Subject: Small angular air gripper for assembly machines

Hello,

We build handling units for assembly machines and need a small pneumatic gripper with two jaws that swing open like tongs. It will pick turned and moulded parts of up to 150 g out of trays. We expect to take 20,000 a year and can pay about 40 euros each.

The units stand close together. With the jaws anywhere in their travel, and not counting hose fittings, the gripper must stay within 48 mm across the jaws, 26 mm in thickness and 72 mm in length. It rides on a light arm, so please keep it under 110 g.

Air is filtered, 0.15 to 0.7 MPa, from a 5/2 valve, and drives the jaws both ways. At 0.5 MPa we need at least 12 N per jaw, 30 mm from the jaw pivots. Each jaw must swing at least 18 degrees and reach at least 5 degrees inward past parallel. The jaws must close in 0.1 s or less, and a setter must be able to slow them to 0.2 s at the gripper itself. That setting must survive a change of hoses. Duty is up to 120 cycles a minute over two shifts, indoors, in light oil mist. A part may drop if the air fails.

It has to fit what we already have:
- Wide faces: two M4 threads, 24 mm apart and 24.5 mm from the tail, also passing M3 bolts right through.
- Tail: a 17 H9 recess, 1.5 mm deep, and two M4 threads 22 mm apart across its centre, at any angle.
- One narrow face: two M4 threads, 16 mm apart and 30 mm from the tail.
- Other narrow face: two M5 ports, 13 mm apart.
- Each jaw: two M3 threads for our fingers, 4 and 11 mm from the tip.
- Our round 4 mm magnetic switches, which trip at 3 mT, sliding in along the narrow faces and telling open from closed.

Please tell us what you propose.

Regards,
Purchasing, handling units

The designer's answer:

**What the brief comes down to**

Z runs from the tail up the cylinder, X across the jaws. At 30 mm reach, 12 N is 0.36 N m per jaw at 0.5 MPa. Strength is judged at 0.7 MPa. The tight limits are 48 mm across the open jaws and 26 mm in thickness.

**Getting 12 N out of a 26 mm thickness**

1. *One 16 mm piston on 12 mm levers.* The return stroke closes the jaws, because the levers point inward to a common rod. That loses the rod's area: π/4 × (16² − 7.96²) = 151 mm², so 76 N at 0.5 MPa. Each jaw gets 76/2 × 12/30 = 15.1 N before friction.
   - A 12 mm piston on a 6 mm rod pulls 42 N and gives 8.5 N. Reaching 12 N takes 17 mm levers, which widen the gripper from 43 to 53 mm.
   - Two 12 mm pistons in line add a piston head, a stroke and a sealed wall, about 17 mm. The length becomes about 81 mm.
   - A 20 mm bore with the same walls makes the body 27.6 mm thick.

2. *Forked levers instead of links.* The rod travels 4.6 mm and swings each jaw from 6.2° inward to 15.4° outward. The distance from pivot to drive pin changes by 12/cos 15.4° − 12 = 0.45 mm, so something must slide. Links would add two pieces and their pins; an open fork in each jaw needs neither.

3. *Both forks on one pin.* The arms are 1.8 mm thick and pass side by side, 0.3 mm apart, in a 4.4 mm slot in the rod. One jaw shape, turned half round, serves both sides. Each arm sits 1.05 mm off the jaw's middle, so the jaw tends to tilt; the body's cheeks hold it with 0.06 mm total play.

**Jaws and pins that rub 120 times a minute**

4. *Jaw: metal injection moulded 420 stainless, hardened.* Milling 40,000 jaws a year with pockets, an offset arm and a fork takes several set-ups each, which works against 40 euros. Moulding asks for draft and even walls, hence the flank pockets with 1.9 mm walls and a 1.5 mm web. Pivot, flanks and fork are finished after hardening.

5. *Hard running surfaces.* The forks bear on a 4.97 mm sleeve of 100Cr6 that turns on the drive pin. Each jaw turns on a 2.97 mm pin of the same steel. At 0.7 MPa the piston pushes 0.7 × 201 = 141 N, 70 N per jaw. With the grip force at 30 mm added, the pivot carries about 80 N, or 80/(3 × 7.3) = 4 MPa.

6. *Drive pin riveted into the rod.* It is 16MnCr5, case hardened except for a 2 mm stub. The stub is pressed into one cheek and riveted over, so nothing stands outside the rod's 7.5 mm end.

**A body that is also the cylinder**

7. *Extruded 6063-T6, 30.6 × 23.6 × 44.6 mm.* The switch grooves are undercut and run the whole length, so extrusion gives them without milling. Die casting risks pores that leak. The blank block weighs 87 g in aluminium before it is hollowed out; in steel the finished body alone would pass 110 g. Anodising gives the bore a hard surface.

8. *Tail screws on a diagonal.* Along X they would cut the switch grooves, and along Y they would break out of the wide faces. The diagonal clears both. At any angle, only 0.5 mm is left between thread and locating recess.

9. *Cover behind a DIN 472 ring.* The entry is 16.2 mm, so that the cover's rim passes and stops on a ramp into the 16 mm bore. The ring then bears on a 0.3 mm ledge: 141 N/15.6 mm² = 9 MPa, or 11 MPa with the ring's gap taken off.

**Air in, air out, and the speed screw**

10. *Throttle in the body.* Throttles in the hose fittings would go astray with the hoses. Here the front port feeds a 2 mm drilling down to a needle near the tail, and a staked ball closes the drilling's end. The back port opens directly ahead of the piston.

11. *Needle with a 5° taper.* Two turns from shut, the gap is 0.13 mm². Air at 198 m/s with a discharge factor of 0.7 lets the piston move at 0.7 × 198,000 × 0.13/201 = 90 mm/s, so the jaws close in 0.05 s. Half a turn from shut gives 0.2 s. There is no check valve, which saves parts, but the needle slows opening too.

12. *Stops.* Opening ends on a 1 mm TPU ring. Closing normally ends on the work; empty, it ends on the metal cover, with only the throttle to soften it.

**Sensing**

13. A 15 × 9 × 4 mm bonded ferrite ring sits on the piston's hub. An NBR washer squeezed from 1.5 to 1.2 mm stops it rattling, and an aluminium holder traps it. The bore wall beside the switch groove is 2.5 mm. There is no wiring in the gripper.

**How the pieces are made**

- Body: extruded, sawn, machined on six sides, anodised.
- Jaws: metal injection moulded, drilled, reamed, tapped, hardened, ground.
- Pivot pins, drive pin, sleeve: turned, hardened, ground.
- Rod: 303 stainless, turned, slotted, ground where it seals.
- Piston, rear cover: 6061-T6, turned, anodised. Magnet holder: the same alloy, turned and left plain.
- Throttle holder and needle: C360 brass, turned, nickel plated.
- Bumper: TPU, injection moulded. Magnet washer: NBR, die cut.
- Bought: seals, O-rings, magnet, ring, ball, screws, lock nut.

**Order of assembly**

1. Press the ball into the body and stake it. Fold the rod seal in through the coned mouth on the jaw side.
2. Put the sleeve in the rod's slot, press in the drive pin and rivet it.
3. Add bumper, magnet holder and rod O-ring. Put seal, magnet and washer on the piston, join it to the rod and tighten the M3 screw to 0.6 N m with thread locker.
4. Push the group in from the tail, then the cover with its O-ring, then the ring.
5. Slide each jaw in from its own side until the fork takes the sleeve. Fit pivot pins and set screws, 0.3 N m.
6. Put the needle into its holder from the inside, screw the holder into the body and run on the lock nut.

For new seals, take out the jaws first, then the ring and cover; the piston group leaves by the tail.

**Check against the brief**

- Across the jaws, 48 mm: met, 43.2 mm with the jaws and needle fully open.
- Thickness, 26 mm: met, 23.6 mm.
- Length, 72 mm: met, 63.8 mm at the worst jaw angle.
- Mass, 110 g: about 90 g by the volumes of the pieces, to be weighed.
- 12 N per jaw: 15.1 N calculated, leaving 3 N for friction; to be tested.
- 150 g part: at 12 N and a friction coefficient of 0.2 the jaws hold 2 × 0.2 × 12 = 4.8 N against 1.5 N of weight. That is enough at 0.5 MPa if the 12 N is confirmed. At 0.15 MPa it falls to 1.8 N before friction in the gripper, too little to rely on, so 150 g is not met over the whole air range. A 20 mm bore, even with thinner walls, would cut into the tail threads, which leave 22 − 4 = 18 mm between them, so before release the buyer must say whether the fingers can hold the heaviest parts by their shape, or the air can be kept at 0.5 MPa while such parts are carried. Low pressure and fast moves are to be tested.
- Swing: met, 21.6° in all against 18°, 6.2° inward against 5°.
- Closing in 0.1 s, slowed to 0.2 s: 0.05 s and 0.2 s calculated for the piston's travel alone; to be tested with the valve. The setting stays in the body when hoses are changed: met.
- 120 cycles a minute over two shifts: life and opening time to be tested.
- 0.15 to 0.7 MPa: the 11 MPa on the ring's ledge and 4 MPa in the pivots are low at the top, but bending in the forks and the drive pin's stub must still be worked out; starting at 0.15 MPa is to be tested.
- Mounting threads, recess, ports and finger threads: met, with M4 pairs 24, 22 and 16 mm apart, a 17 mm recess, ports 13 mm apart and M3 threads 4 and 11 mm from the tip. The 3.3 mm cores in the wide faces pass M3 bolts. Flat seating on the narrow face with the M4 threads is not met for a plate that reaches more than 38 mm from the tail: a pivot pin's set screw stands 12 + 1.1 + 3 − 15.3 = 0.8 mm out of that face. Before release both set screws must be shortened from 3 to 2 mm, which sinks them 0.2 mm.
- 3 mT switches: estimated 7 mT beside the magnet and under 2 mT a stroke away; to be tested.
- Oil mist: NBR seals, stainless jaws and anodised aluminium suit it. The linkage is open, so chips can get in.
- 40 euros: not costed; prices for 20,000 a year must be obtained first. The extrusion, the moulded jaw used twice and the simple throttle serve it.

Weak spots:
- An empty close at full speed may strike with about 370 N, an estimate to be tested. That puts about 28 MPa on the ring's ledge, so the throttle must not be left wide open. If the test shows harm, the cover needs a soft ring like the one in front, or the needle an earlier stop.
- The 0.5 mm wall at the tail threads limits how hard those screws may be tightened; the torque has yet to be worked out and given to the buyer.
- A through bolt crosses the switch groove, so a switch can't slide past it. The bolt starts 23 mm from the tail and the magnet's middle stands at 19.2 mm with the jaws open, so the buyer must say how far the sensing point lies from the switch's end. The jaws stand in the grooves' other end, so switches go in from the tail, before a tail mount is bolted on.
- Grip is lost with the air, which the brief allows.

design.py (build123d, millimetres) builds the pieces and their assembly, and ends with product, the parts list, where each made piece names the folder of its shop programs. Its other words: bodies: what moves as one, the first standing still; joins: how the copies of a body hold; joints: a tree, each at 0 in the pose drawn; holds_by: the pair that keeps a setting, or hand, or load; flexible: thin and springy; stops: copies that meet at the end of a range; loops: pins that close a linkage; order: each copy with the way it comes from, and how far; show: about six seconds of the product at work; set: formed after fitting; comes_out: pulls right out; along: threaded on before the wire is fixed; yearly: how many are made in a year; spec: the ratings, loads, sizes and flows of such a product; drives: what moves each axis; tools: tool points with their payload.

FILE: design.py
"""Angular two-jaw air gripper, 16 mm bore, double acting, with a built-in throttle.

 Z runs up the bore, +X to the ported face."""
from math import atan, cos, degrees, pi, radians, sin, sqrt, tan

from build123d import *


# ISO metric threads: major diameter, pitch
M3, M4, M5, M5_FINE = (3, 0.5), (4, 0.7), (5, 0.8), (5, 0.5)
DRILL_POINT = 140
EDGE = 0.2  # broken edges and the mouths of tapped holes
LEAD_IN = 0.3
MOUTH = 0.1  # mouths of set screw holes and tail holes, and small chamfers

# Body: the extruded section
BODY_W, BODY_T, BODY_L = 30.6, 23.6, 44.6
CORNER = 0.6
BAND_W, BAND_DEPTH = 15.8, 0.5
SENSOR_D, SENSOR_X = 4.2, 12.6  # takes a round 4 mm cylinder switch
SENSOR_NECK, SENSOR_FLARE, SENSOR_LIP_R = 3.2, 0.6, 0.8

# Body: the jaw end
SLOT_W, SLOT_DEPTH = 8, 10.5
RECESS_D = 18
RECESS_FLOOR = 32
PIVOT_D, PIVOT_X, PIVOT_Z = 3, 12, 39.7
SET_SCREW_Y = 7.5

# Body: the cylinder
BORE_D, BORE_END = 16, 25
SEAL_LEAD_ANGLE = 30
TAIL_D, TAIL_DEPTH = 17, 1.5  # locating recess, 17 H9
COVER_SEAT_D = BORE_D + 0.2  # passes the cover's rim, which stops on the ramp from the ring groove into the bore
RING_GROOVE_D, RING_GROOVE_W, RING_MARGIN = 16.8, 1.1, 1.2  # DIN 472, 16 x 1; its 0.3 ledge bears 9 MPa at 7 bar
RING_Z = TAIL_DEPTH + RING_MARGIN
ROD_HOLE_D, ROD_MOUTH_D = 8, 9  # the folded rod seal goes in by the coned mouth
ROD_GROOVE_D, ROD_GROOVE_W, ROD_GROOVE_Z = 11, 2.5, 27

# Body: mounting holes
FACE_HOLE_PITCH, FACE_HOLE_Z, FACE_THREAD = 24, 24.5, 8
TAIL_HOLE_ANGLE = 45  # on a diagonal, clear of the sensor grooves
TAIL_HOLE_PITCH = 22
TAIL_THREAD, TAIL_DRILL = 8, 10.2
SIDE_HOLE_PITCH, SIDE_HOLE_Z, SIDE_THREAD, SIDE_DRILL = 16, 30, 6.5, 8.2

# Body: air ways. The front port opens the jaws by way of the duct and the throttle; the back port closes them.
PORT_Y, PORT_Z = 6.5, 18.3  # ports for M5 x 0.8 fittings
PORT_THREAD, PORT_DRILL = 5, 7.3
FEED_D, FEED_DEPTH = 1, 11.5  # from the closing port and from the throttle into the bore
DUCT_D, DUCT_X, DUCT_DEPTH = 2, 9, 17
BALL_D, BALL_SEAT_D, BALL_SEAT_DEPTH = 2.5, 2.45, 2.25
BALL_Z = BALL_SEAT_DEPTH - sqrt(BALL_D**2 - DUCT_D**2) / 2
STAKE_D, STAKE_DEPTH, STAKE_LIP_D = 3.3, 0.3, 2  # a ring punch closes the mouth over the ball
THROTTLE_Z = 6.8
THROTTLE_THREAD, THROTTLE_DEPTH = 6.8, 7.6
THROTTLE_GLAND_D, THROTTLE_GLAND_L = 5.5, 1

# Jaw, about its pivot: X outward, Z toward the tip
JAW_IN, JAW_OUT, JAW_HEEL, JAW_TIP = -4, 3, -3, 23.8
JAW_PLAY = 0.06
JAW_T = SLOT_W - JAW_PLAY
JAW_CORNER_R, JAW_EDGE_R, JAW_DRAFT = 0.4, 0.3, 0.5
FINGER_HOLE_END, FINGER_HOLE_PITCH = 4, 7
FINGER_HOLES = [JAW_TIP - FINGER_HOLE_END - k * FINGER_HOLE_PITCH for k in range(2)]
POCKET_W, POCKET_TOP, POCKET_R, POCKET_FLOOR_R = 3.2, 21.8, 0.5, 0.2
POCKET_BOTTOM = 3.5
WEB_T, BOSS_R = 1.5, 3.4
EJECTOR_D, EJECTOR_SINK, EJECTOR_FLOOR_SINK, EJECTOR_FLOOR_Z = 1.8, 0.2, 0.1, 6.6
ARM_Y0, ARM_T = 0.15, 1.8
PARTING_Y = ARM_Y0 + ARM_T / 2
ARM_TOP, ARM_END, ARM_TIP_R, ARM_ROOT_R = 5, -14.2, 0.8, 0.8
GUSSET_X, GUSSET_TOP = -6.8, 7
ARM_BOTTOM, ARM_KNEE, ARM_HEEL = -4.5, -10, -2
FORK_W, FORK_ROOT = 5, -11.3

# Pins
SET_SCREW_L, SET_SCREW_KEY, SET_SCREW_SOCKET = 3, 1.5, 1.2  # ISO 4026 M3
PIVOT_PIN_D, PIVOT_PIN_L = PIVOT_D - 0.03, 23.2
PIN_NECK_D, PIN_NECK_W = 2.2, 3.2  # the set screw's point stands in it, so the pin is held by form
# The drive pin slips through the rod's front cheek and the sleeve. Its stub is pressed to the shoulder into the
# back cheek, which lies on the anvil, and is then riveted over with a punch behind the pin.
DRIVE_HOLE_D = 3
DRIVE_PIN_D, DRIVE_PIN_L = DRIVE_HOLE_D - 0.02, 6.9
STUB_HOLE_D, STUB_HEAD = 2, 0.3
STUB_D = STUB_HOLE_D + 0.01
SLEEVE_D, SLEEVE_BORE, SLEEVE_L = FORK_W - 0.03, DRIVE_PIN_D + 0.03, 4.2

# Retaining ring, DIN 472 16 x 1
RING_T, RING_BACK, RING_OFFSET = 1, 2, 0.5
RING_LUG_R, RING_LUG_AT, RING_LUG_ANGLE, RING_EYE_D = 1.7, 6.3, 28, 1.7

# Rear cover, from its outer face
COVER_FLANGE_D, COVER_FLANGE_L = COVER_SEAT_D - 0.04, 0.55
COVER_D, COVER_L = BORE_D - 0.06, 2.8
COVER_GROOVE_D, COVER_GROOVE_Z, COVER_GROOVE_W = 14.4, 0.9, 1.3
COVER_BOSS_D, COVER_H = 10, 3.8  # air enters round the boss, on which the piston stops

# Piston, from its rear face
PISTON_D, PISTON_LAND = BORE_D - 0.1, 1.3
PISTON_GROOVE_D, PISTON_GROOVE_W = 10, 2.5
PISTON_HEAD = 2 * PISTON_LAND + PISTON_GROOVE_W
MAGNET_D, MAGNET_BORE, MAGNET_L = 15, 9, 4  # for 3 mT switches: 7 mT in the groove beside it, under 2 from a stroke away
WASHER_D, WASHER_T, WASHER_FITTED = 14, 1.5, 1.2
HUB_D = MAGNET_BORE - 0.15
PISTON_L = PISTON_HEAD + MAGNET_L + WASHER_FITTED
SOCKET_D, SOCKET_DEPTH = 6, 4
SCREW_CLEAR_D, SCREW_SINK_D, SCREW_SINK_DEPTH = 3.4, 6, 3.4
SCREW_L, SCREW_HEAD_D, SCREW_HEAD_H, SCREW_KEY, SCREW_SOCKET = 10, 5.5, 3, 2.5, 1.6  # ISO 4762 M3
KEEPER_D, KEEPER_T = 15, 1.6  # the magnet holder
BUMPER_D, BUMPER_BORE, BUMPER_T = 13, 7.4, 1

# Rod, from its shoulder
ROD_D, ROD_L, ROD_PIN_Z = ROD_HOLE_D - 0.04, 22.5, 19
ROD_SLOT_W = 4.4
ROD_SLOT_DEPTH = 9
ROD_END_D, ROD_END_L = 7.5, ROD_SLOT_DEPTH + 0.5  # slot and pin pass inside the rod seal's lip
ROD_LEAD_ANGLE = 15  # the cone under the slot that opens the lip
STUB_SINK = STUB_HEAD + (ROD_END_D - DRIVE_PIN_L) / 2
ROD_NECK_D, ROD_NECK_L = BUMPER_BORE, BUMPER_T + 0.15  # shuts the bumper in against the magnet holder
SPIGOT_D, SPIGOT_L = SOCKET_D - 0.03, 5
SPIGOT_GROOVE_D, SPIGOT_GROOVE_Z, SPIGOT_GROOVE_W = 4.4, -4.1, 1.3
ROD_THREAD, ROD_DRILL = 7.5, 9

# Seals at their free sizes (O-rings by bore and cord)
COVER_O_RING, ROD_O_RING, HOLDER_O_RING, NEEDLE_O_RING = (14, 1), (4.2, 1), (4, 0.8), (2, 0.8)
PISTON_SEAL_BORE, PISTON_SEAL_D, PISTON_SEAL_W = 9.8, 16.6, 2.1
PISTON_SEAL_FOOT, PISTON_SEAL_WAIST, PISTON_SEAL_LIP = 1.5, 1, 1.5
ROD_SEAL_W, ROD_SEAL_FLARE, ROD_SEAL_LIP, ROD_SEAL_HEEL = 2.2, 0.2, 0.55, 1.1

# Throttle holder and needle, along their axis from the body's face, outward
HOLDER_AF, HOLDER_HEAD, HOLDER_CLOCK = 7, 2, 16
HOLDER_SHANK, HOLDER_NECK_D = 6, 4.2
HOLDER_BORE, HOLDER_BORE_L = 3.4, 3.9
NEEDLE_TOP, NEEDLE_END_D, NEEDLE_END_L, NEEDLE_END_R = 6.3, 2.2, 1.3, 0.4
NEEDLE_SLOT_W, NEEDLE_SLOT_DEPTH = 0.4, 0.6
NEEDLE_OUT, NEEDLE_IN = 0.5, 1  # travel to wide open and to shut
COLLAR_D, COLLAR_LAND = HOLDER_BORE - 0.06, 0.8
NEEDLE_GROOVE_D, NEEDLE_GROOVE_W = 2.1, 1
NEEDLE_RELIEF_D, NEEDLE_RELIEF_W = 2.3, 1
STEM_D, CONE_ANGLE = 1.8, 30  # the cone shuts on the seat
TAPER_L, TAPER_ANGLE = 1.8, 2.5  # the taper ahead of it meters, and stays in the seat when wide open
COLLAR_TOP = HOLDER_BORE_L - HOLDER_SHANK - NEEDLE_OUT
COLLAR_BOTTOM = COLLAR_TOP - 2 * COLLAR_LAND - NEEDLE_GROOVE_W
CONE_SEAT = NEEDLE_IN - THROTTLE_DEPTH
CONE_BASE = CONE_SEAT + (STEM_D - FEED_D) / 2 / tan(radians(CONE_ANGLE))
TAPER_TIP, TAPER_TIP_D = CONE_SEAT - TAPER_L, FEED_D - 2 * TAPER_L * tan(radians(TAPER_ANGLE))
NUT_AF, NUT_H, NUT_GAP, NUT_CLOCK = 5.5, 1.8, 1.1, 7

# The stack in the bore, jaws closed
COVER_Z = RING_Z + RING_T
PISTON_Z = COVER_Z + COVER_H
KEEPER_Z = PISTON_Z + PISTON_L
ROD_Z = KEEPER_Z + KEEPER_T
DRIVE_Z = ROD_Z + ROD_PIN_Z
STROKE = BORE_END - ROD_Z - BUMPER_T
CLOSED = degrees(atan((PIVOT_Z - DRIVE_Z) / PIVOT_X))
OPEN = degrees(atan((DRIVE_Z + STROKE - PIVOT_Z) / PIVOT_X))

ON_BASE = (Align.CENTER, Align.CENTER, Align.MIN)
HANGING = (Align.CENTER, Align.CENTER, Align.MAX)


def half_section(points):
    """The half section of a round piece, from (radius, z) corners."""
    with BuildSketch(Plane.XZ) as section:
        Polygon(*points, align=None)
    return section.sketch


def point_length(d, angle=DRILL_POINT):
    """Length of a drill's cone."""
    return d / 2 / tan(radians(angle / 2))


def lead_length(large, small, angle=SEAL_LEAD_ANGLE):
    """Length of a lead-in cone between two diameters."""
    return point_length(large - small, 2 * angle)


def tap_drill(thread):
    return thread[0] - thread[1]


def drilled(d, depth, mouth=0.0, angle=DRILL_POINT):
    """The room of a drilled hole that runs down from z = 0."""
    rim = [(d / 2 + mouth, 0), (d / 2, -mouth)] if mouth else [(d / 2, 0)]
    with BuildPart() as hole:
        revolve(half_section([(0, 0), *rim, (d / 2, -depth), (0, -depth - point_length(d, angle))]), Axis.Z)
    return hole.part


def tapped(thread, length, depth, mouth=EDGE, angle=DRILL_POINT):
    """The room of a tapped hole with its core hole."""
    with BuildPart() as hole:
        add(drilled(thread[0], length, mouth, angle=180))
        add(drilled(tap_drill(thread), depth, angle=angle))
    return hole.part


def rims(part, d, *heights):
    """The round edges of diameter d about Z at these heights."""
    return [edge for edge in part.edges().filter_by(GeomType.CIRCLE)
            if abs(2 * edge.radius - d) < 1e-4 and any((edge.arc_center - Vector(0, 0, z)).length < 1e-4 for z in heights)]


def ring(outer, bore, length):
    with BuildPart() as piece:
        with BuildSketch():
            Circle(outer / 2)
            Circle(bore / 2, mode=Mode.SUBTRACT)
        extrude(amount=length)
    return piece.part


def hexagon(flats, height):
    """A hexagon on z = 0, chamfered 30 degrees at both ends."""
    corner = flats / 2 / cos(radians(30)) + MOUTH
    face = flats / 2 - MOUTH
    drop = (corner - face) * tan(radians(30))
    with BuildPart() as piece:
        with BuildSketch():
            RegularPolygon(flats / 2, 6, major_radius=False)
        extrude(amount=height)
        revolve(half_section([(0, 0), (face, 0), (corner, drop), (corner, height - drop), (face, height), (0, height)]),
                Axis.Z, mode=Mode.INTERSECT)
    return piece.part


def body_outline():
    """The body's section with its chamfers and bands."""
    with BuildSketch() as outline:
        Rectangle(BODY_W, BODY_T)
        chamfer(outline.vertices(), CORNER)
        with PolarLocations((BODY_T - BAND_DEPTH) / 2, 2, start_angle=90):
            Trapezoid(BAND_W, BAND_DEPTH, 45, rotation=90, mode=Mode.SUBTRACT)
    return outline.sketch


def sensor_grooves():
    with BuildSketch() as grooves:
        with PolarLocations(SENSOR_X, 2):
            Circle(SENSOR_D / 2)
            Rectangle(BODY_W / 2 - SENSOR_X, SENSOR_NECK, align=(Align.MIN, Align.CENTER))
        with PolarLocations((BODY_W - SENSOR_FLARE) / 2, 2):
            Trapezoid(SENSOR_NECK + 2 * SENSOR_FLARE, SENSOR_FLARE, 45, rotation=90)
        fillet([v for v in grooves.vertices() if abs(abs(v.X) + SENSOR_FLARE - BODY_W / 2) < 1e-4], SENSOR_LIP_R)
    return grooves.sketch


def narrow_face(side, y, z):
    return Plane((side * BODY_W / 2, y, z), z_dir=(side, 0, 0)).location


def broad_face(side, x, z):
    return Plane((x, side * BODY_T / 2, z), z_dir=(0, side, 0)).location


def tail_face(x, y):
    return Plane((x, y, 0), z_dir=(0, 0, -1)).location


def tail_holes():
    angle = radians(TAIL_HOLE_ANGLE)
    return [(side * TAIL_HOLE_PITCH / 2 * cos(angle), side * TAIL_HOLE_PITCH / 2 * sin(angle)) for side in (1, -1)]


def body_blank():
    """The body as machined, before the plug ball is staked in."""
    sides, ramp = (1, -1), RING_Z + RING_GROOVE_W
    with BuildPart() as body:
        extrude(body_outline(), amount=BODY_L)
        ends = body.edges().group_by(Axis.Z)
        chamfer(ends[0] + ends[-1], EDGE)
        extrude(sensor_grooves(), amount=BODY_L, mode=Mode.SUBTRACT)

        # Tail recess, ring groove, cylinder bore, rod hole and jaw recess
        revolve(half_section([
            (0, 0), (TAIL_D / 2 + EDGE, 0), (TAIL_D / 2, EDGE), (TAIL_D / 2, TAIL_DEPTH),
            (RING_GROOVE_D / 2, TAIL_DEPTH), (COVER_SEAT_D / 2, TAIL_DEPTH + lead_length(RING_GROOVE_D, COVER_SEAT_D)),
            (COVER_SEAT_D / 2, RING_Z), (RING_GROOVE_D / 2, RING_Z), (RING_GROOVE_D / 2, ramp),
            (BORE_D / 2, ramp + lead_length(RING_GROOVE_D, BORE_D)), (BORE_D / 2, BORE_END),
            (ROD_HOLE_D / 2 + LEAD_IN, BORE_END), (ROD_HOLE_D / 2, BORE_END + LEAD_IN),
            (ROD_HOLE_D / 2, RECESS_FLOOR - lead_length(ROD_MOUTH_D, ROD_HOLE_D)), (ROD_MOUTH_D / 2, RECESS_FLOOR),
            (RECESS_D / 2, RECESS_FLOOR), (RECESS_D / 2, BODY_L - EDGE), (RECESS_D / 2 + EDGE, BODY_L), (0, BODY_L),
        ]), Axis.Z, mode=Mode.SUBTRACT)
        with Locations((0, 0, ROD_GROOVE_Z)):
            Cylinder(ROD_GROOVE_D / 2, ROD_GROOVE_W, align=ON_BASE, mode=Mode.SUBTRACT)

        # Jaw slot, pivot holes, and set screws in diagonally opposite cheeks
        with Locations((0, 0, BODY_L)):
            Box(BODY_W, SLOT_W, SLOT_DEPTH, align=HANGING, mode=Mode.SUBTRACT)
        with Locations([broad_face(face, side * PIVOT_X, PIVOT_Z) for face in sides for side in sides]):
            add(drilled(PIVOT_D, BODY_T / 2, LEAD_IN), mode=Mode.SUBTRACT)
        with Locations([narrow_face(side, -side * SET_SCREW_Y, PIVOT_Z) for side in sides]):
            add(drilled(M3[0], BODY_W / 2 - PIVOT_X - EDGE, MOUTH, angle=180), mode=Mode.SUBTRACT)

        # Mounting holes
        with Locations([broad_face(face, side * FACE_HOLE_PITCH / 2, FACE_HOLE_Z) for face in sides for side in sides]):
            add(tapped(M4, FACE_THREAD, BODY_T / 2, angle=180), mode=Mode.SUBTRACT)
        with Locations([tail_face(x, y) for x, y in tail_holes()]):
            add(tapped(M4, TAIL_THREAD, TAIL_DRILL, MOUTH), mode=Mode.SUBTRACT)
        with Locations([narrow_face(-1, side * SIDE_HOLE_PITCH / 2, SIDE_HOLE_Z) for side in sides]):
            add(tapped(M4, SIDE_THREAD, SIDE_DRILL), mode=Mode.SUBTRACT)

        # Ports, throttle chamber, feeds and duct
        with Locations([narrow_face(1, side * PORT_Y, PORT_Z) for side in sides]):
            add(tapped(M5, PORT_THREAD, PORT_DRILL), mode=Mode.SUBTRACT)
        with Locations(narrow_face(1, -PORT_Y, THROTTLE_Z)):
            add(tapped(M5_FINE, THROTTLE_THREAD, THROTTLE_DEPTH, angle=180), mode=Mode.SUBTRACT)
            add(drilled(THROTTLE_GLAND_D, THROTTLE_GLAND_L, EDGE, angle=180), mode=Mode.SUBTRACT)
        with Locations(narrow_face(1, PORT_Y, PORT_Z), narrow_face(1, -PORT_Y, THROTTLE_Z)):
            add(drilled(FEED_D, FEED_DEPTH), mode=Mode.SUBTRACT)
        with Locations(tail_face(DUCT_X, -PORT_Y)):
            add(drilled(DUCT_D, DUCT_DEPTH), mode=Mode.SUBTRACT)
            add(drilled(BALL_SEAT_D, BALL_SEAT_DEPTH, EDGE, angle=180), mode=Mode.SUBTRACT)
    return body.part


def make_body():
    lip_z = BALL_Z - sqrt(BALL_D**2 - STAKE_LIP_D**2) / 2
    with BuildPart() as lip:
        revolve(half_section([(STAKE_LIP_D / 2, STAKE_DEPTH), (BALL_SEAT_D / 2, STAKE_DEPTH),
                              (BALL_SEAT_D / 2, lip_z + STAKE_DEPTH), (STAKE_LIP_D / 2, lip_z)]), Axis.Z)
    with BuildPart() as body:
        add(body_blank())
        with Locations((DUCT_X, -PORT_Y, 0)):
            Cylinder(STAKE_D / 2, STAKE_DEPTH, align=ON_BASE, mode=Mode.SUBTRACT)
            add(lip.part)
    return body.part


def jaw_arm(stock):
    """The forked lever arm, set off to one side, with its gusset, root fillets and rounded edges."""
    root = JAW_IN + ARM_ROOT_R
    gusset_slope = (GUSSET_TOP - ARM_TOP) / (JAW_IN - GUSSET_X)
    with BuildPart() as arm:
        with BuildSketch(Plane.XZ) as side:
            Polygon((root, ARM_HEEL), (root, GUSSET_TOP + ARM_ROOT_R * gusset_slope), (GUSSET_X, ARM_TOP),
                    (ARM_END, ARM_TOP), (ARM_END, ARM_BOTTOM), (ARM_KNEE, ARM_BOTTOM), align=None)
            fillet(side.vertices().group_by(Axis.X)[0], ARM_TIP_R)
        extrude(amount=JAW_T, both=True)
        with BuildSketch() as plan:
            with Locations((JAW_IN + MOUTH / 2, PARTING_Y)):
                Rectangle(JAW_IN + MOUTH - ARM_END, ARM_T, align=(Align.MAX, Align.CENTER))
                Rectangle(ARM_T, ARM_T + 2 * ARM_ROOT_R + MOUTH, align=(Align.MIN, Align.CENTER))
            fillet(plan.vertices().group_by(Axis.X)[1].sort_by(Axis.Y)[1:3], ARM_ROOT_R)
        extrude(amount=JAW_TIP, both=True, mode=Mode.INTERSECT)
        fillet([edge for edge in arm.edges() if abs(edge.center().Y - PARTING_Y) > EDGE and edge.center().X < JAW_IN], JAW_EDGE_R)

        # The fork with its lead-in
        with BuildSketch(Plane.XZ):
            with Locations((ARM_END, 0)):
                SlotCenterToCenter(2 * (FORK_ROOT - ARM_END), FORK_W)
                Trapezoid(FORK_W + 4 * LEAD_IN, 2 * LEAD_IN, 45, rotation=-90)
            if stock:
                with Locations([(FORK_ROOT, way * (FORK_W - stock) / 2) for way in (1, -1)]):
                    Rectangle(FORK_ROOT - ARM_END - LEAD_IN, stock, align=(Align.MAX, Align.CENTER), mode=Mode.SUBTRACT)
        extrude(amount=JAW_T, both=True, mode=Mode.SUBTRACT)
    return arm.part


def jaw_pocket(flank):
    """The room of the pocket in the -Y flank; the bosses of the finger holes stand in it."""
    middle = (JAW_IN + JAW_OUT) / 2
    with BuildPart() as pocket:
        with BuildSketch(Plane.XZ.offset(flank)):
            with Locations((middle, (POCKET_TOP + POCKET_BOTTOM) / 2)):
                RectangleRounded(POCKET_W, POCKET_TOP - POCKET_BOTTOM, POCKET_R)
        extrude(amount=-flank, taper=2 * JAW_DRAFT)
        with BuildSketch(Plane.YZ):
            Rectangle(WEB_T, FINGER_HOLES[0], align=(Align.CENTER, Align.MIN))
            with Locations([(0, z) for z in FINGER_HOLES]):
                Circle(BOSS_R)
            offset(amount=POCKET_R)
            offset(amount=-POCKET_R)
        extrude(amount=JAW_T, both=True, mode=Mode.SUBTRACT)
        fillet(pocket.edges(Select.NEW).sort_by(Axis.X).sort_by(Axis.Z), POCKET_FLOOR_R)
    return pocket.part


def jaw_moulding(stock=0.0):
    """The jaw without its holes; stock is left for grinding on the flanks and in the fork."""
    middle, flank = (JAW_IN + JAW_OUT) / 2, JAW_T / 2 + stock
    with BuildPart() as jaw:
        with BuildSketch(Plane.XZ.offset(-PARTING_Y)) as finger:
            with Locations((middle, (JAW_TIP + JAW_HEEL) / 2)):
                RectangleRounded(JAW_OUT - JAW_IN, JAW_TIP - JAW_HEEL, JAW_CORNER_R)
        extrude(amount=flank + PARTING_Y, taper=JAW_DRAFT)
        extrude(finger.sketch, amount=PARTING_Y - flank, taper=JAW_DRAFT)
        flanks = jaw.edges().group_by(Axis.Y)
        fillet(flanks[0] + flanks[-1], JAW_EDGE_R)
        add(jaw_arm(stock))
        pocket = jaw_pocket(flank)
        add([pocket, pocket.mirror(Plane.XZ)], mode=Mode.SUBTRACT)

        # Ejector pads on the bosses and the web of one flank
        with BuildSketch(Plane.XZ.offset(BOSS_R - EJECTOR_SINK)):
            with Locations([(middle, z) for z in FINGER_HOLES]):
                Circle(EJECTOR_D / 2)
        with BuildSketch(Plane.XZ.offset(WEB_T / 2 - EJECTOR_FLOOR_SINK)):
            with Locations((middle, EJECTOR_FLOOR_Z)):
                Circle(EJECTOR_D / 2)
        extrude(amount=flank, mode=Mode.SUBTRACT)
    return jaw.part


def make_jaw():
    with BuildPart() as jaw:
        add(jaw_moulding())
        with Locations([Plane((0, way * JAW_T / 2, 0), z_dir=(0, way, 0)) for way in (1, -1)]):
            CounterSinkHole(PIVOT_D / 2, PIVOT_D / 2 + LEAD_IN, JAW_T, counter_sink_angle=90)
        with Locations([Plane((x, 0, z), z_dir=(x, 0, 0)) for x in (JAW_IN, JAW_OUT) for z in FINGER_HOLES]):
            CounterSinkHole(M3[0] / 2, M3[0] / 2 + EDGE, JAW_OUT - JAW_IN, counter_sink_angle=90)
    return jaw.part


def make_pivot_pin():
    with BuildPart() as pin:
        Cylinder(PIVOT_PIN_D / 2, PIVOT_PIN_L)
        chamfer(pin.edges().filter_by(GeomType.CIRCLE), LEAD_IN)
        with Locations((0, 0, SET_SCREW_Y - PIN_NECK_W / 2)):
            add(ring(PIVOT_D, PIN_NECK_D, PIN_NECK_W), mode=Mode.SUBTRACT)
    return pin.part


def drive_pin_blank(stock=0.0):
    """The shouldered pin; stock is left on the stub for its rivet head."""
    top, shoulder, end = DRIVE_PIN_L / 2, -ROD_SLOT_W / 2, -DRIVE_PIN_L / 2 - stock
    with BuildPart() as pin:
        with Locations((0, 0, shoulder)):
            Cylinder(DRIVE_PIN_D / 2, top - shoulder, align=ON_BASE)
            Cylinder(STUB_D / 2, shoulder - end, align=HANGING)
        chamfer(rims(pin, DRIVE_PIN_D, top) + rims(pin, STUB_D, end), EDGE)
        chamfer(rims(pin, DRIVE_PIN_D, shoulder), MOUTH)
    return pin.part


def make_drive_pin():
    with BuildPart() as pin:
        add(drive_pin_blank())
        with Locations((0, 0, -DRIVE_PIN_L / 2)):
            Cone(STUB_HOLE_D / 2 + STUB_HEAD, STUB_HOLE_D / 2, STUB_HEAD, align=ON_BASE)
    return pin.part


def make_pin_sleeve():
    with BuildPart() as sleeve:
        Cylinder(SLEEVE_D / 2, SLEEVE_L)
        Hole(SLEEVE_BORE / 2)
        chamfer(sleeve.edges().filter_by(GeomType.CIRCLE), MOUTH)
    return sleeve.part


def make_rod():
    end = ROD_L - ROD_END_L
    with BuildPart() as rod:
        revolve(half_section([(0, 0), (ROD_D / 2, 0), (ROD_D / 2, end - lead_length(ROD_D, ROD_END_D, ROD_LEAD_ANGLE)),
                              (ROD_END_D / 2, end), (ROD_END_D / 2, ROD_L), (0, ROD_L)]), Axis.Z)
        Cylinder(SPIGOT_D / 2, SPIGOT_L, align=HANGING)
        chamfer(rims(rod, ROD_END_D, ROD_L) + rims(rod, SPIGOT_D, -SPIGOT_L), LEAD_IN)
        add(ring(ROD_HOLE_D, ROD_NECK_D, ROD_NECK_L), mode=Mode.SUBTRACT)
        with Locations((0, 0, SPIGOT_GROOVE_Z)):
            add(ring(ROD_D, SPIGOT_GROOVE_D, SPIGOT_GROOVE_W), mode=Mode.SUBTRACT)
        with Locations(Plane((0, 0, -SPIGOT_L), z_dir=(0, 0, -1))):
            add(tapped(M3, ROD_THREAD, ROD_DRILL), mode=Mode.SUBTRACT)
        with Locations((0, 0, ROD_L)):
            Box(ROD_HOLE_D, ROD_SLOT_W, ROD_SLOT_DEPTH, align=HANGING, mode=Mode.SUBTRACT)

        # The drive pin's holes: a slip fit in front; behind, the stub's hole with its lead-in and the rivet's countersink
        with Locations(Plane((0, -ROD_END_D / 2, ROD_PIN_Z), z_dir=(0, -1, 0))):
            add(drilled(DRIVE_HOLE_D, ROD_END_D / 2, LEAD_IN), mode=Mode.SUBTRACT)
            add(drilled(STUB_HOLE_D + 2 * EDGE, (ROD_END_D + ROD_SLOT_W) / 2, angle=118), mode=Mode.SUBTRACT)
        with Locations(Plane((0, ROD_END_D / 2, ROD_PIN_Z), z_dir=(0, 1, 0))):
            add(drilled(STUB_HOLE_D, ROD_END_D / 2, STUB_SINK), mode=Mode.SUBTRACT)
    return rod.part


def make_piston():
    with BuildPart() as piston:
        Cylinder(PISTON_D / 2, PISTON_HEAD, align=ON_BASE)
        Cylinder(HUB_D / 2, PISTON_L, align=ON_BASE)
        chamfer(rims(piston, PISTON_D, 0, PISTON_HEAD) + rims(piston, HUB_D, PISTON_L), LEAD_IN)
        with Locations((0, 0, PISTON_LAND)):
            add(ring(BORE_D, PISTON_GROOVE_D, PISTON_GROOVE_W), mode=Mode.SUBTRACT)
        Hole(SCREW_CLEAR_D / 2)
        with Locations((0, 0, PISTON_L)):
            add(drilled(SOCKET_D, SOCKET_DEPTH, LEAD_IN, angle=180), mode=Mode.SUBTRACT)
        with Locations(tail_face(0, 0)):
            add(drilled(SCREW_SINK_D, SCREW_SINK_DEPTH, EDGE, angle=180), mode=Mode.SUBTRACT)
    return piston.part


def make_magnet_holder():
    with BuildPart() as holder:
        add(ring(KEEPER_D, SOCKET_D, KEEPER_T))
        chamfer(holder.edges().filter_by(GeomType.CIRCLE), EDGE)
    return holder.part


def make_magnet():
    return ring(MAGNET_D, MAGNET_BORE, MAGNET_L)


def make_magnet_washer():
    return ring(WASHER_D, MAGNET_BORE, WASHER_T)


def make_bumper():
    return ring(BUMPER_D, BUMPER_BORE, BUMPER_T)


def make_rear_cover():
    with BuildPart() as cover:
        Cylinder(COVER_FLANGE_D / 2, COVER_FLANGE_L, align=ON_BASE)
        with Locations((0, 0, COVER_FLANGE_L)):
            Cone(COVER_FLANGE_D / 2, COVER_D / 2, lead_length(COVER_FLANGE_D, COVER_D), align=ON_BASE)
        Cylinder(COVER_D / 2, COVER_L, align=ON_BASE)
        Cylinder(COVER_BOSS_D / 2, COVER_H, align=ON_BASE)
        chamfer(rims(cover, COVER_D, COVER_L) + rims(cover, COVER_BOSS_D, COVER_H), EDGE)
        chamfer(rims(cover, COVER_FLANGE_D, 0), MOUTH)
        with Locations((0, 0, COVER_GROOVE_Z)):
            add(ring(BORE_D, COVER_GROOVE_D, COVER_GROOVE_W), mode=Mode.SUBTRACT)
    return cover.part


def make_retaining_ring():
    outer, lug = RING_GROOVE_D / 2, radians(RING_LUG_ANGLE)
    with BuildPart() as clip:
        with BuildSketch():
            Circle(outer)
            with Locations((RING_OFFSET, 0)):
                Circle(outer - RING_BACK + RING_OFFSET, mode=Mode.SUBTRACT)
            Polygon((0, 0), (2 * outer, -2 * outer * tan(lug)), (2 * outer, 2 * outer * tan(lug)), align=None, mode=Mode.SUBTRACT)
            with Locations([(RING_LUG_AT * cos(lug), way * RING_LUG_AT * sin(lug)) for way in (1, -1)]):
                Circle(RING_LUG_R)
                Circle(RING_EYE_D / 2, mode=Mode.SUBTRACT)
        extrude(amount=RING_T)
    return clip.part


def make_throttle_holder():
    with BuildPart() as holder:
        add(hexagon(HOLDER_AF, HOLDER_HEAD))
        Cylinder(M5_FINE[0] / 2, HOLDER_SHANK, align=HANGING)
        chamfer(rims(holder, M5_FINE[0], -HOLDER_SHANK), LEAD_IN)
        with Locations((0, 0, -THROTTLE_GLAND_L)):
            add(ring(THROTTLE_GLAND_D, HOLDER_NECK_D, THROTTLE_GLAND_L), mode=Mode.SUBTRACT)
        with Locations((0, 0, HOLDER_HEAD)):
            CounterSinkHole(M3[0] / 2, M3[0] / 2 + MOUTH, counter_sink_angle=90)
        with Locations(Plane((0, 0, -HOLDER_SHANK), z_dir=(0, 0, -1))):
            add(drilled(HOLDER_BORE, HOLDER_BORE_L, EDGE, angle=180), mode=Mode.SUBTRACT)
    return holder.part


def make_needle():
    thread_top, relief_top = NEEDLE_TOP - NEEDLE_END_L, COLLAR_TOP + NEEDLE_RELIEF_W
    with BuildPart() as needle:
        revolve(half_section([
            (0, TAPER_TIP), (TAPER_TIP_D / 2, TAPER_TIP), (FEED_D / 2, CONE_SEAT), (STEM_D / 2, CONE_BASE),
            (STEM_D / 2, COLLAR_BOTTOM), (COLLAR_D / 2, COLLAR_BOTTOM), (COLLAR_D / 2, COLLAR_TOP),
            (NEEDLE_RELIEF_D / 2, COLLAR_TOP), (NEEDLE_RELIEF_D / 2, relief_top), (M3[0] / 2, relief_top),
            (M3[0] / 2, thread_top - (M3[0] - NEEDLE_END_D) / 2), (NEEDLE_END_D / 2, thread_top),
            (NEEDLE_END_D / 2, NEEDLE_TOP), (0, NEEDLE_TOP),
        ]), Axis.Z)
        fillet(rims(needle, NEEDLE_END_D, NEEDLE_TOP), NEEDLE_END_R)
        with Locations((0, 0, COLLAR_BOTTOM + COLLAR_LAND)):
            add(ring(HOLDER_BORE, NEEDLE_GROOVE_D, NEEDLE_GROOVE_W), mode=Mode.SUBTRACT)
        with Locations((0, 0, NEEDLE_TOP)):
            Box(NEEDLE_SLOT_W, M3[0], NEEDLE_SLOT_DEPTH, align=HANGING, mode=Mode.SUBTRACT)
    return needle.part


def make_lock_nut():
    with BuildPart() as nut:
        add(hexagon(NUT_AF, NUT_H))
        Hole(M3[0] / 2)
    return nut.part


def make_set_screw():
    with BuildPart() as screw:
        Cylinder(M3[0] / 2, SET_SCREW_L, align=HANGING)
        chamfer(screw.edges().filter_by(GeomType.CIRCLE), LEAD_IN)
        with BuildSketch():
            RegularPolygon(SET_SCREW_KEY / 2, 6, major_radius=False)
        extrude(amount=-SET_SCREW_SOCKET, mode=Mode.SUBTRACT)
    return screw.part


def make_piston_screw():
    with BuildPart() as screw:
        Cylinder(M3[0] / 2, SCREW_L, align=HANGING)
        Cylinder(SCREW_HEAD_D / 2, SCREW_HEAD_H, align=ON_BASE)
        chamfer(rims(screw, M3[0], -SCREW_L) + rims(screw, SCREW_HEAD_D, SCREW_HEAD_H), LEAD_IN)
        with BuildSketch(Plane.XY.offset(SCREW_HEAD_H)):
            RegularPolygon(SCREW_KEY / 2, 6, major_radius=False)
        extrude(amount=-SCREW_SOCKET, mode=Mode.SUBTRACT)
    return screw.part


def make_plug_ball():
    with BuildPart() as ball:
        Sphere(BALL_D / 2)
    return ball.part


def make_o_ring(bore, cord):
    with BuildPart() as o_ring:
        Torus((bore + cord) / 2, cord / 2)
    return o_ring.part


def make_piston_seal():
    """A double-acting seal: a wide foot, a waist and a round lip."""
    foot, lip = PISTON_SEAL_BORE / 2, (PISTON_SEAL_D - PISTON_SEAL_LIP) / 2
    with BuildPart() as seal:
        with BuildSketch(Plane.XZ):
            with Locations((foot, 0)):
                RectangleRounded(PISTON_SEAL_FOOT, PISTON_SEAL_W, LEAD_IN, align=(Align.MIN, Align.CENTER))
                Rectangle(lip - foot, PISTON_SEAL_WAIST, align=(Align.MIN, Align.CENTER))
            with Locations((lip, 0)):
                Circle(PISTON_SEAL_LIP / 2)
        revolve(axis=Axis.Z)
    return seal.part


def make_rod_seal():
    """A U-cup with its heel on z = 0 and its lips toward the pressure."""
    inner, outer = ROD_HOLE_D / 2, ROD_GROOVE_D / 2
    with BuildPart() as seal:
        revolve(half_section([
            (inner, 0), (inner - ROD_SEAL_FLARE, -ROD_SEAL_W), (inner - ROD_SEAL_FLARE + ROD_SEAL_LIP, -ROD_SEAL_W),
            ((inner + outer) / 2, -ROD_SEAL_HEEL),
            (outer + ROD_SEAL_FLARE - ROD_SEAL_LIP, -ROD_SEAL_W), (outer + ROD_SEAL_FLARE, -ROD_SEAL_W), (outer, 0),
        ]), Axis.Z)
    return seal.part

if __name__ == "__main__":
    jaw, pivot_pin, set_screw = make_jaw(), make_pivot_pin(), make_set_screw()
    right_and_left = [Location(), Rot(0, 0, 180)]
    on_drive_pin = Location((0, 0, DRIVE_Z), (90, 0, 0))
    on_throttle = Plane((BODY_W / 2, -PORT_Y, THROTTLE_Z), x_dir=(0, -1, 0), z_dir=(1, 0, 0)).location
    set_screw_x = PIVOT_X + PIN_NECK_D / 2 + SET_SCREW_L
    assembly = Compound(children=[
        Location() * make_body(),  # Body-1
        *[side * Location((PIVOT_X, 0, PIVOT_Z), (0, -CLOSED, 0)) * jaw for side in right_and_left],  # Jaw
        *[side * Location((PIVOT_X, 0, PIVOT_Z), (90, 0, 0)) * pivot_pin for side in right_and_left],  # Pivot pin
        *[side * Location((set_screw_x, -SET_SCREW_Y, PIVOT_Z), (0, 90, 0)) * set_screw for side in right_and_left],  # Set screw
        Location((0, 0, ROD_Z)) * make_rod(),  # Rod-1
        on_drive_pin * make_drive_pin(),  # Drive pin-1
        on_drive_pin * make_pin_sleeve(),  # Pin sleeve-1
        Location((0, 0, ROD_Z)) * make_bumper(),  # Bumper-1
        Location((0, 0, KEEPER_Z)) * make_magnet_holder(),  # Magnet holder-1
        Location((0, 0, KEEPER_Z - (WASHER_T + WASHER_FITTED) / 2)) * make_magnet_washer(),  # Magnet washer-1
        Location((0, 0, PISTON_Z + PISTON_HEAD)) * make_magnet(),  # Magnet-1
        Location((0, 0, PISTON_Z)) * make_piston(),  # Piston-1
        Location((0, 0, PISTON_Z + PISTON_HEAD / 2)) * make_piston_seal(),  # Piston seal-1
        Location((0, 0, ROD_Z + SPIGOT_GROOVE_Z + SPIGOT_GROOVE_W / 2)) * make_o_ring(*ROD_O_RING),  # Rod O-ring-1
        Location((0, 0, PISTON_Z + SCREW_SINK_DEPTH), (180, 0, 0)) * make_piston_screw(),  # Piston screw-1
        Location((0, 0, ROD_GROOVE_Z + ROD_GROOVE_W)) * make_rod_seal(),  # Rod seal-1
        Location((0, 0, COVER_Z)) * make_rear_cover(),  # Rear cover-1
        Location((0, 0, COVER_Z + COVER_GROOVE_Z + COVER_GROOVE_W / 2)) * make_o_ring(*COVER_O_RING),  # Cover O-ring-1
        Location((0, 0, RING_Z), (0, 0, 90)) * make_retaining_ring(),  # Retaining ring-1
        Location((DUCT_X, -PORT_Y, BALL_Z)) * make_plug_ball(),  # Plug ball-1
        on_throttle * Rot(0, 0, -HOLDER_CLOCK) * make_throttle_holder(),  # Throttle holder-1
        on_throttle * Pos(0, 0, -THROTTLE_GLAND_L / 2) * make_o_ring(*HOLDER_O_RING),  # Holder O-ring-1
        on_throttle * make_needle(),  # Needle-1
        on_throttle * Pos(0, 0, (COLLAR_TOP + COLLAR_BOTTOM) / 2) * make_o_ring(*NEEDLE_O_RING),  # Needle O-ring-1
        on_throttle * Location((0, 0, HOLDER_HEAD + NUT_GAP), (0, 0, -NUT_CLOCK)) * make_lock_nut(),  # Lock nut-1
    ])

# Ratings: air at 0.15 to 0.7 MPa from an outside 5/2 valve. The gripper has no wiring of its own.
RATED_MPA, HIGHEST_MPA = 0.5, 0.7
PUSH_AREA = pi / 4 * BORE_D**2
PULL_AREA = PUSH_AREA - pi / 4 * ROD_D**2
CLOSING_TORQUE = RATED_MPA * PULL_AREA / 2 * PIVOT_X  # N mm a jaw
GRIP_REACH = 30  # from the pivots to the furthest grip point on the user's fingers
THROTTLE_AT = [BODY_W / 2, -PORT_Y, THROTTLE_Z]
DEGREES_PER_MM = 360 / M3[1]
CHOKED_AIR, DISCHARGE = 198_000, 0.7  # mm3 a second through a mm2 of gap, and the share of it that the seat passes
SLOW_MOTION = 10


def closing_speed(lift):
    """mm a second of the piston, whose exhaust the needle meters: 90 as set, 130 wide open."""
    gap = lift * sin(radians(TAPER_ANGLE))
    return DISCHARGE * CHOKED_AIR * pi * gap * (FEED_D - gap) / PUSH_AREA


def open_and_close(lift):
    return [{"move": {"piston": end}, "seconds": round(SLOW_MOTION * STROKE / closing_speed(lift), 2)} for end in (STROKE, 0)]


def thread_entry(male, thread, start, end):
    return {"male": male, "d": thread[0], "pitch": thread[1], "from": start, "to": end}


def o_ring_entry(size):
    return {"bought": f"ORING {size[0]}x{size[1]}", "material": "rubber NBR"}


product = {
    "name": "Angular two-jaw air gripper, 16 mm bore",
    "yearly": 20000,
    "pieces": {
        "Body": {"folder": "body", "material": "aluminium 6063-T6", "finish": "matt anodised aluminium", "set": True, "threads": [
            thread_entry(False, M5_FINE, [BODY_W / 2 - THROTTLE_GLAND_L, -PORT_Y, THROTTLE_Z], [BODY_W / 2 - THROTTLE_THREAD, -PORT_Y, THROTTLE_Z])]},
        "Jaw": {"folder": "jaw", "material": "stainless steel 420", "finish": "#8b8889 stainless steel"},
        "Pivot pin": {"folder": "pivot_pin", "material": "bearing steel 100Cr6", "finish": "blackened steel"},
        "Rod": {"folder": "rod", "material": "stainless steel 303", "finish": "stainless steel"},
        "Drive pin": {"folder": "drive_pin", "material": "case-hardening steel 16MnCr5", "finish": "blackened steel", "set": True},
        "Pin sleeve": {"folder": "pin_sleeve", "material": "bearing steel 100Cr6", "finish": "blackened steel"},
        "Piston": {"folder": "piston", "material": "aluminium 6061-T6", "finish": "anodised aluminium"},
        "Magnet holder": {"folder": "magnet_holder", "material": "aluminium 6061-T6", "finish": "aluminium"},
        "Magnet washer": {"folder": "magnet_washer", "material": "rubber NBR", "finish": "black rubber"},
        "Bumper": {"folder": "bumper", "material": "TPU", "finish": "#d8c48a plastic"},
        "Rear cover": {"folder": "rear_cover", "material": "aluminium 6061-T6", "finish": "anodised aluminium"},
        "Throttle holder": {"folder": "throttle_holder", "material": "brass C360", "finish": "nickel", "threads": [
            thread_entry(True, M5_FINE, [0, 0, -THROTTLE_GLAND_L], [0, 0, -HOLDER_SHANK]),
            thread_entry(False, M3, [0, 0, HOLDER_HEAD], [0, 0, HOLDER_BORE_L - HOLDER_SHANK])]},
        "Needle": {"folder": "needle", "material": "brass C360", "finish": "nickel", "threads": [
            thread_entry(True, M3, [0, 0, NEEDLE_TOP - NEEDLE_END_L], [0, 0, COLLAR_TOP + NEEDLE_RELIEF_W])]},
        "Lock nut": {"bought": "thin hexagon nut DIN 439 M3", "material": "steel", "finish": "zinc steel", "grams": 0.25,
                     "threads": [thread_entry(False, M3, [0, 0, 0], [0, 0, NUT_H])]},
        "Set screw": {"bought": f"ISO4026 M3x{SET_SCREW_L}", "finish": "nickel"},
        "Piston screw": {"bought": f"ISO4762 M3x{SCREW_L}"},
        "Retaining ring": {"bought": "internal circlip DIN 472 16x1", "material": "spring steel", "finish": "blackened steel", "grams": 0.6, "flexible": True},
        "Plug ball": {"bought": f"BALL {BALL_D}", "material": "stainless steel", "finish": "stainless steel"},
        "Magnet": {"bought": "ring magnet 15 x 9 x 4, plastic-bonded ferrite, Br 0.24 T, axial", "material": "ferrite", "finish": "dark grey plastic", "grams": 1.6},
        "Piston seal": {"bought": "double-acting pneumatic piston seal 16 x 10 x 2.1 NBR", "material": "rubber NBR", "finish": "black rubber", "grams": 0.25},
        "Rod seal": {"bought": "pneumatic U-cup lip seal 8 x 11 x 2.2 NBR", "material": "rubber NBR", "finish": "black rubber", "grams": 0.12},
        "Cover O-ring": o_ring_entry(COVER_O_RING),
        "Rod O-ring": o_ring_entry(ROD_O_RING),
        "Holder O-ring": o_ring_entry(HOLDER_O_RING),
        "Needle O-ring": o_ring_entry(NEEDLE_O_RING),
    },
    "bodies": {
        "body": ["Body-1"],
        "piston": ["Piston-1", "Piston seal-1", "Piston screw-1", "Rod O-ring-1", "Magnet-1", "Magnet washer-1",
                   "Magnet holder-1", "Bumper-1", "Rod-1", "Drive pin-1", "Pin sleeve-1"],  # the sleeve is free to turn on its pin
        "right jaw": ["Jaw-1"],
        "left jaw": ["Jaw-2"],
        "needle": ["Needle-1", "Needle O-ring-1"],
        "lock nut": ["Lock nut-1"],
    },
    # Tightening in N m: piston screw 0.6, throttle holder 0.6, set screws 0.3, lock nut 0.2.
    "joins": [
        ["Drive pin-1", "Rod-1", "press"],
        ["Drive pin-1", "Rod-1", "stake"],
        ["Plug ball-1", "Body-1", "press"],
        ["Body-1", "Plug ball-1", "stake"],
        ["Piston screw-1", "Rod-1", "glue"],  # medium thread locker, which a key undoes
        *[[f"Set screw-{k}", "Body-1", "glue"] for k in (1, 2)],  # the same thread locker
    ],
    "joints": [
        {"name": "piston", "type": "slide", "on": "body", "moves": "piston", "at": [0, 0, BORE_END], "axis": [0, 0, 1], "range": [0, STROKE]},
        {"name": "right jaw", "type": "hinge", "on": "body", "moves": "right jaw", "at": [PIVOT_X, 0, PIVOT_Z], "axis": [0, 1, 0], "range": [0, CLOSED + OPEN]},
        {"name": "left jaw", "type": "hinge", "on": "body", "moves": "left jaw", "at": [-PIVOT_X, 0, PIVOT_Z], "axis": [0, -1, 0], "range": [0, CLOSED + OPEN]},
        # The O-ring's drag keeps the needle while it is set; in service the lock nut is run down and clamps it
        {"name": "throttle", "type": "screw", "on": "body", "moves": "needle", "at": THROTTLE_AT, "axis": [-1, 0, 0], "pitch": M3[1],
         "range": [-NEEDLE_OUT * DEGREES_PER_MM, NEEDLE_IN * DEGREES_PER_MM], "holds_by": ["Needle O-ring-1", "Throttle holder-1"]},
        # The nut's way down to the holder changes with the needle's setting; its range is that at this setting
        {"name": "lock nut", "type": "screw", "on": "needle", "moves": "lock nut", "at": THROTTLE_AT, "axis": [-1, 0, 0], "pitch": M3[1],
         "range": [(HOLDER_HEAD + NUT_GAP - NEEDLE_TOP) * DEGREES_PER_MM, NUT_GAP * DEGREES_PER_MM], "comes_out": True},
    ],
    "loops": [
        {"between": [name, "piston"], "type": "slot", "at": [0, side * PARTING_Y, DRIVE_Z], "axis": [0, 1, 0],
         "along": [side * cos(radians(CLOSED)), 0, sin(radians(CLOSED))]}
        for name, side in (("right jaw", 1), ("left jaw", -1))
    ],
    "stops": [
        # Closing ends on the work or, slowed by the throttle, on the cover. Opening exhausts freely and ends on the bumper.
        {"joint": "piston", "at": 0, "between": ["Piston-1", "Rear cover-1"]},
        {"joint": "piston", "at": STROKE, "between": ["Bumper-1", "Body-1"]},
        {"joint": "throttle", "at": NEEDLE_IN * DEGREES_PER_MM, "between": ["Needle-1", "Body-1"]},
        {"joint": "throttle", "at": -NEEDLE_OUT * DEGREES_PER_MM, "between": ["Needle-1", "Throttle holder-1"]},
        {"joint": "lock nut", "at": NUT_GAP * DEGREES_PER_MM, "between": ["Lock nut-1", "Throttle holder-1"]},
    ],
    "drives": [{"joint": "piston", "by": ["Body-1", "Piston-1"], "rated": int(RATED_MPA * PULL_AREA), "peak": int(HIGHEST_MPA * PULL_AREA),
                "speed": 90, "brake": False}],
    "tools": [{"on": "Jaw-1", "at": [0, 0, PIVOT_Z + GRIP_REACH], "payload_kg": 0.15}],
    "order": [
        {"put": ["Body-1"]},
        {"put": ["Plug ball-1"], "from": [0, 0, -1], "travel": 6},
        {"put": ["Rod seal-1"], "from": [0, 0, 1], "travel": 20},
        {"group": "piston", "steps": [
            {"put": ["Rod-1"]},
            {"put": ["Pin sleeve-1"], "from": [0, 0, 1], "travel": 10},
            {"put": ["Drive pin-1"], "from": [0, -1, 0], "travel": 12},
            {"put": ["Bumper-1"], "from": [0, 0, -1], "travel": 8},
            {"put": ["Magnet holder-1"], "from": [0, 0, -1], "travel": 8},
            {"put": ["Rod O-ring-1"], "from": [0, 0, -1], "travel": 4},
            {"group": "piston head", "steps": [
                {"put": ["Piston-1"]},
                {"put": ["Piston seal-1"], "from": [0, 0, -1], "travel": 8},
                {"put": ["Magnet-1"], "from": [0, 0, 1], "travel": 8},
                {"put": ["Magnet washer-1"], "from": [0, 0, 1], "travel": 5},
            ]},
            {"put": ["@piston head"], "from": [0, 0, -1], "travel": 8},
            {"put": ["Piston screw-1"], "from": [0, 0, -1], "travel": 16},
        ]},
        {"put": ["@piston"], "from": [0, 0, -1], "travel": 45},
        {"group": "cover", "steps": [{"put": ["Rear cover-1"]}, {"put": ["Cover O-ring-1"], "from": [0, 0, 1], "travel": 6}]},
        {"put": ["@cover"], "from": [0, 0, -1], "travel": 10},
        {"put": ["Retaining ring-1"], "from": [0, 0, -1], "travel": 6},
        {"put": ["Jaw-1"], "from": [cos(radians(CLOSED)), 0, sin(radians(CLOSED))], "travel": 22},
        {"put": ["Pivot pin-1"], "from": [0, -1, 0], "travel": 26},
        {"put": ["Set screw-1"], "from": [1, 0, 0], "travel": 6},
        {"put": ["Jaw-2"], "from": [-cos(radians(CLOSED)), 0, sin(radians(CLOSED))], "travel": 22},
        {"put": ["Pivot pin-2"], "from": [0, 1, 0], "travel": 26},
        {"put": ["Set screw-2"], "from": [-1, 0, 0], "travel": 6},
        {"group": "throttle", "steps": [
            {"put": ["Throttle holder-1"]},
            {"put": ["Holder O-ring-1"], "from": [-1, 0, 0], "travel": 7},
            {"group": "needle", "steps": [{"put": ["Needle-1"]}, {"put": ["Needle O-ring-1"], "from": [-1, 0, 0], "travel": 8}]},
            {"put": ["@needle"], "from": [-1, 0, 0], "travel": 14},
        ]},
        {"put": ["@throttle"], "from": [1, 0, 0], "travel": 12},
        {"put": ["Lock nut-1"], "from": [1, 0, 0], "travel": 6},
    ],
    "show": [
        *open_and_close(NEEDLE_IN),
        {"move": {"throttle": NEEDLE_IN / 2 * DEGREES_PER_MM}, "seconds": 0.4},
        *open_and_close(NEEDLE_IN / 2),
        {"move": {"throttle": -NEEDLE_OUT * DEGREES_PER_MM}, "seconds": 0.6},
        *open_and_close(NEEDLE_IN + NEEDLE_OUT),
        {"move": {"throttle": 0}, "seconds": 0.4},
        {"move": {"lock nut": NUT_GAP * DEGREES_PER_MM}, "seconds": 0.6},
        *open_and_close(NEEDLE_IN),
    ],
    "spec": {
        "size": [None, BODY_T, PIVOT_Z + JAW_TIP],
        "grams": 94,
        "mates": [["Body-1", "M5"], ["Body-1", "M4"], ["Jaw-1", "M3"], ["Jaw-2", "M3"]],
        "work": [{"drive": "piston", "by": "fluid", "out": name, "travel": 20, "newtons": int(CLOSING_TORQUE), "rated": int(RATED_MPA * PULL_AREA)}
                 for name in ("right jaw", "left jaw")],
        "loads": [{"in": "Body-1", "bar": 10 * HIGHEST_MPA}, {"joint": "piston", "newtons": round(HIGHEST_MPA * PUSH_AREA)},
                  *[{"joint": name, "newton_metres": round(HIGHEST_MPA * PUSH_AREA / 2 * PIVOT_X / 1000, 2)} for name in ("right jaw", "left jaw")]],
        "flows": [
            {"of": "air", "bar": 10 * HIGHEST_MPA, "in": [BODY_W / 2 - 1, -PORT_Y, PORT_Z], "out": [0, -PORT_Y, THROTTLE_Z],
             "open": {"throttle": -NEEDLE_OUT * DEGREES_PER_MM}, "shut": {"throttle": NEEDLE_IN * DEGREES_PER_MM}},
            {"of": "air", "bar": 10 * HIGHEST_MPA, "in": [BODY_W / 2 - 1, PORT_Y, PORT_Z], "out": [0, PORT_Y, BORE_END - 2]},
        ],
    },
}
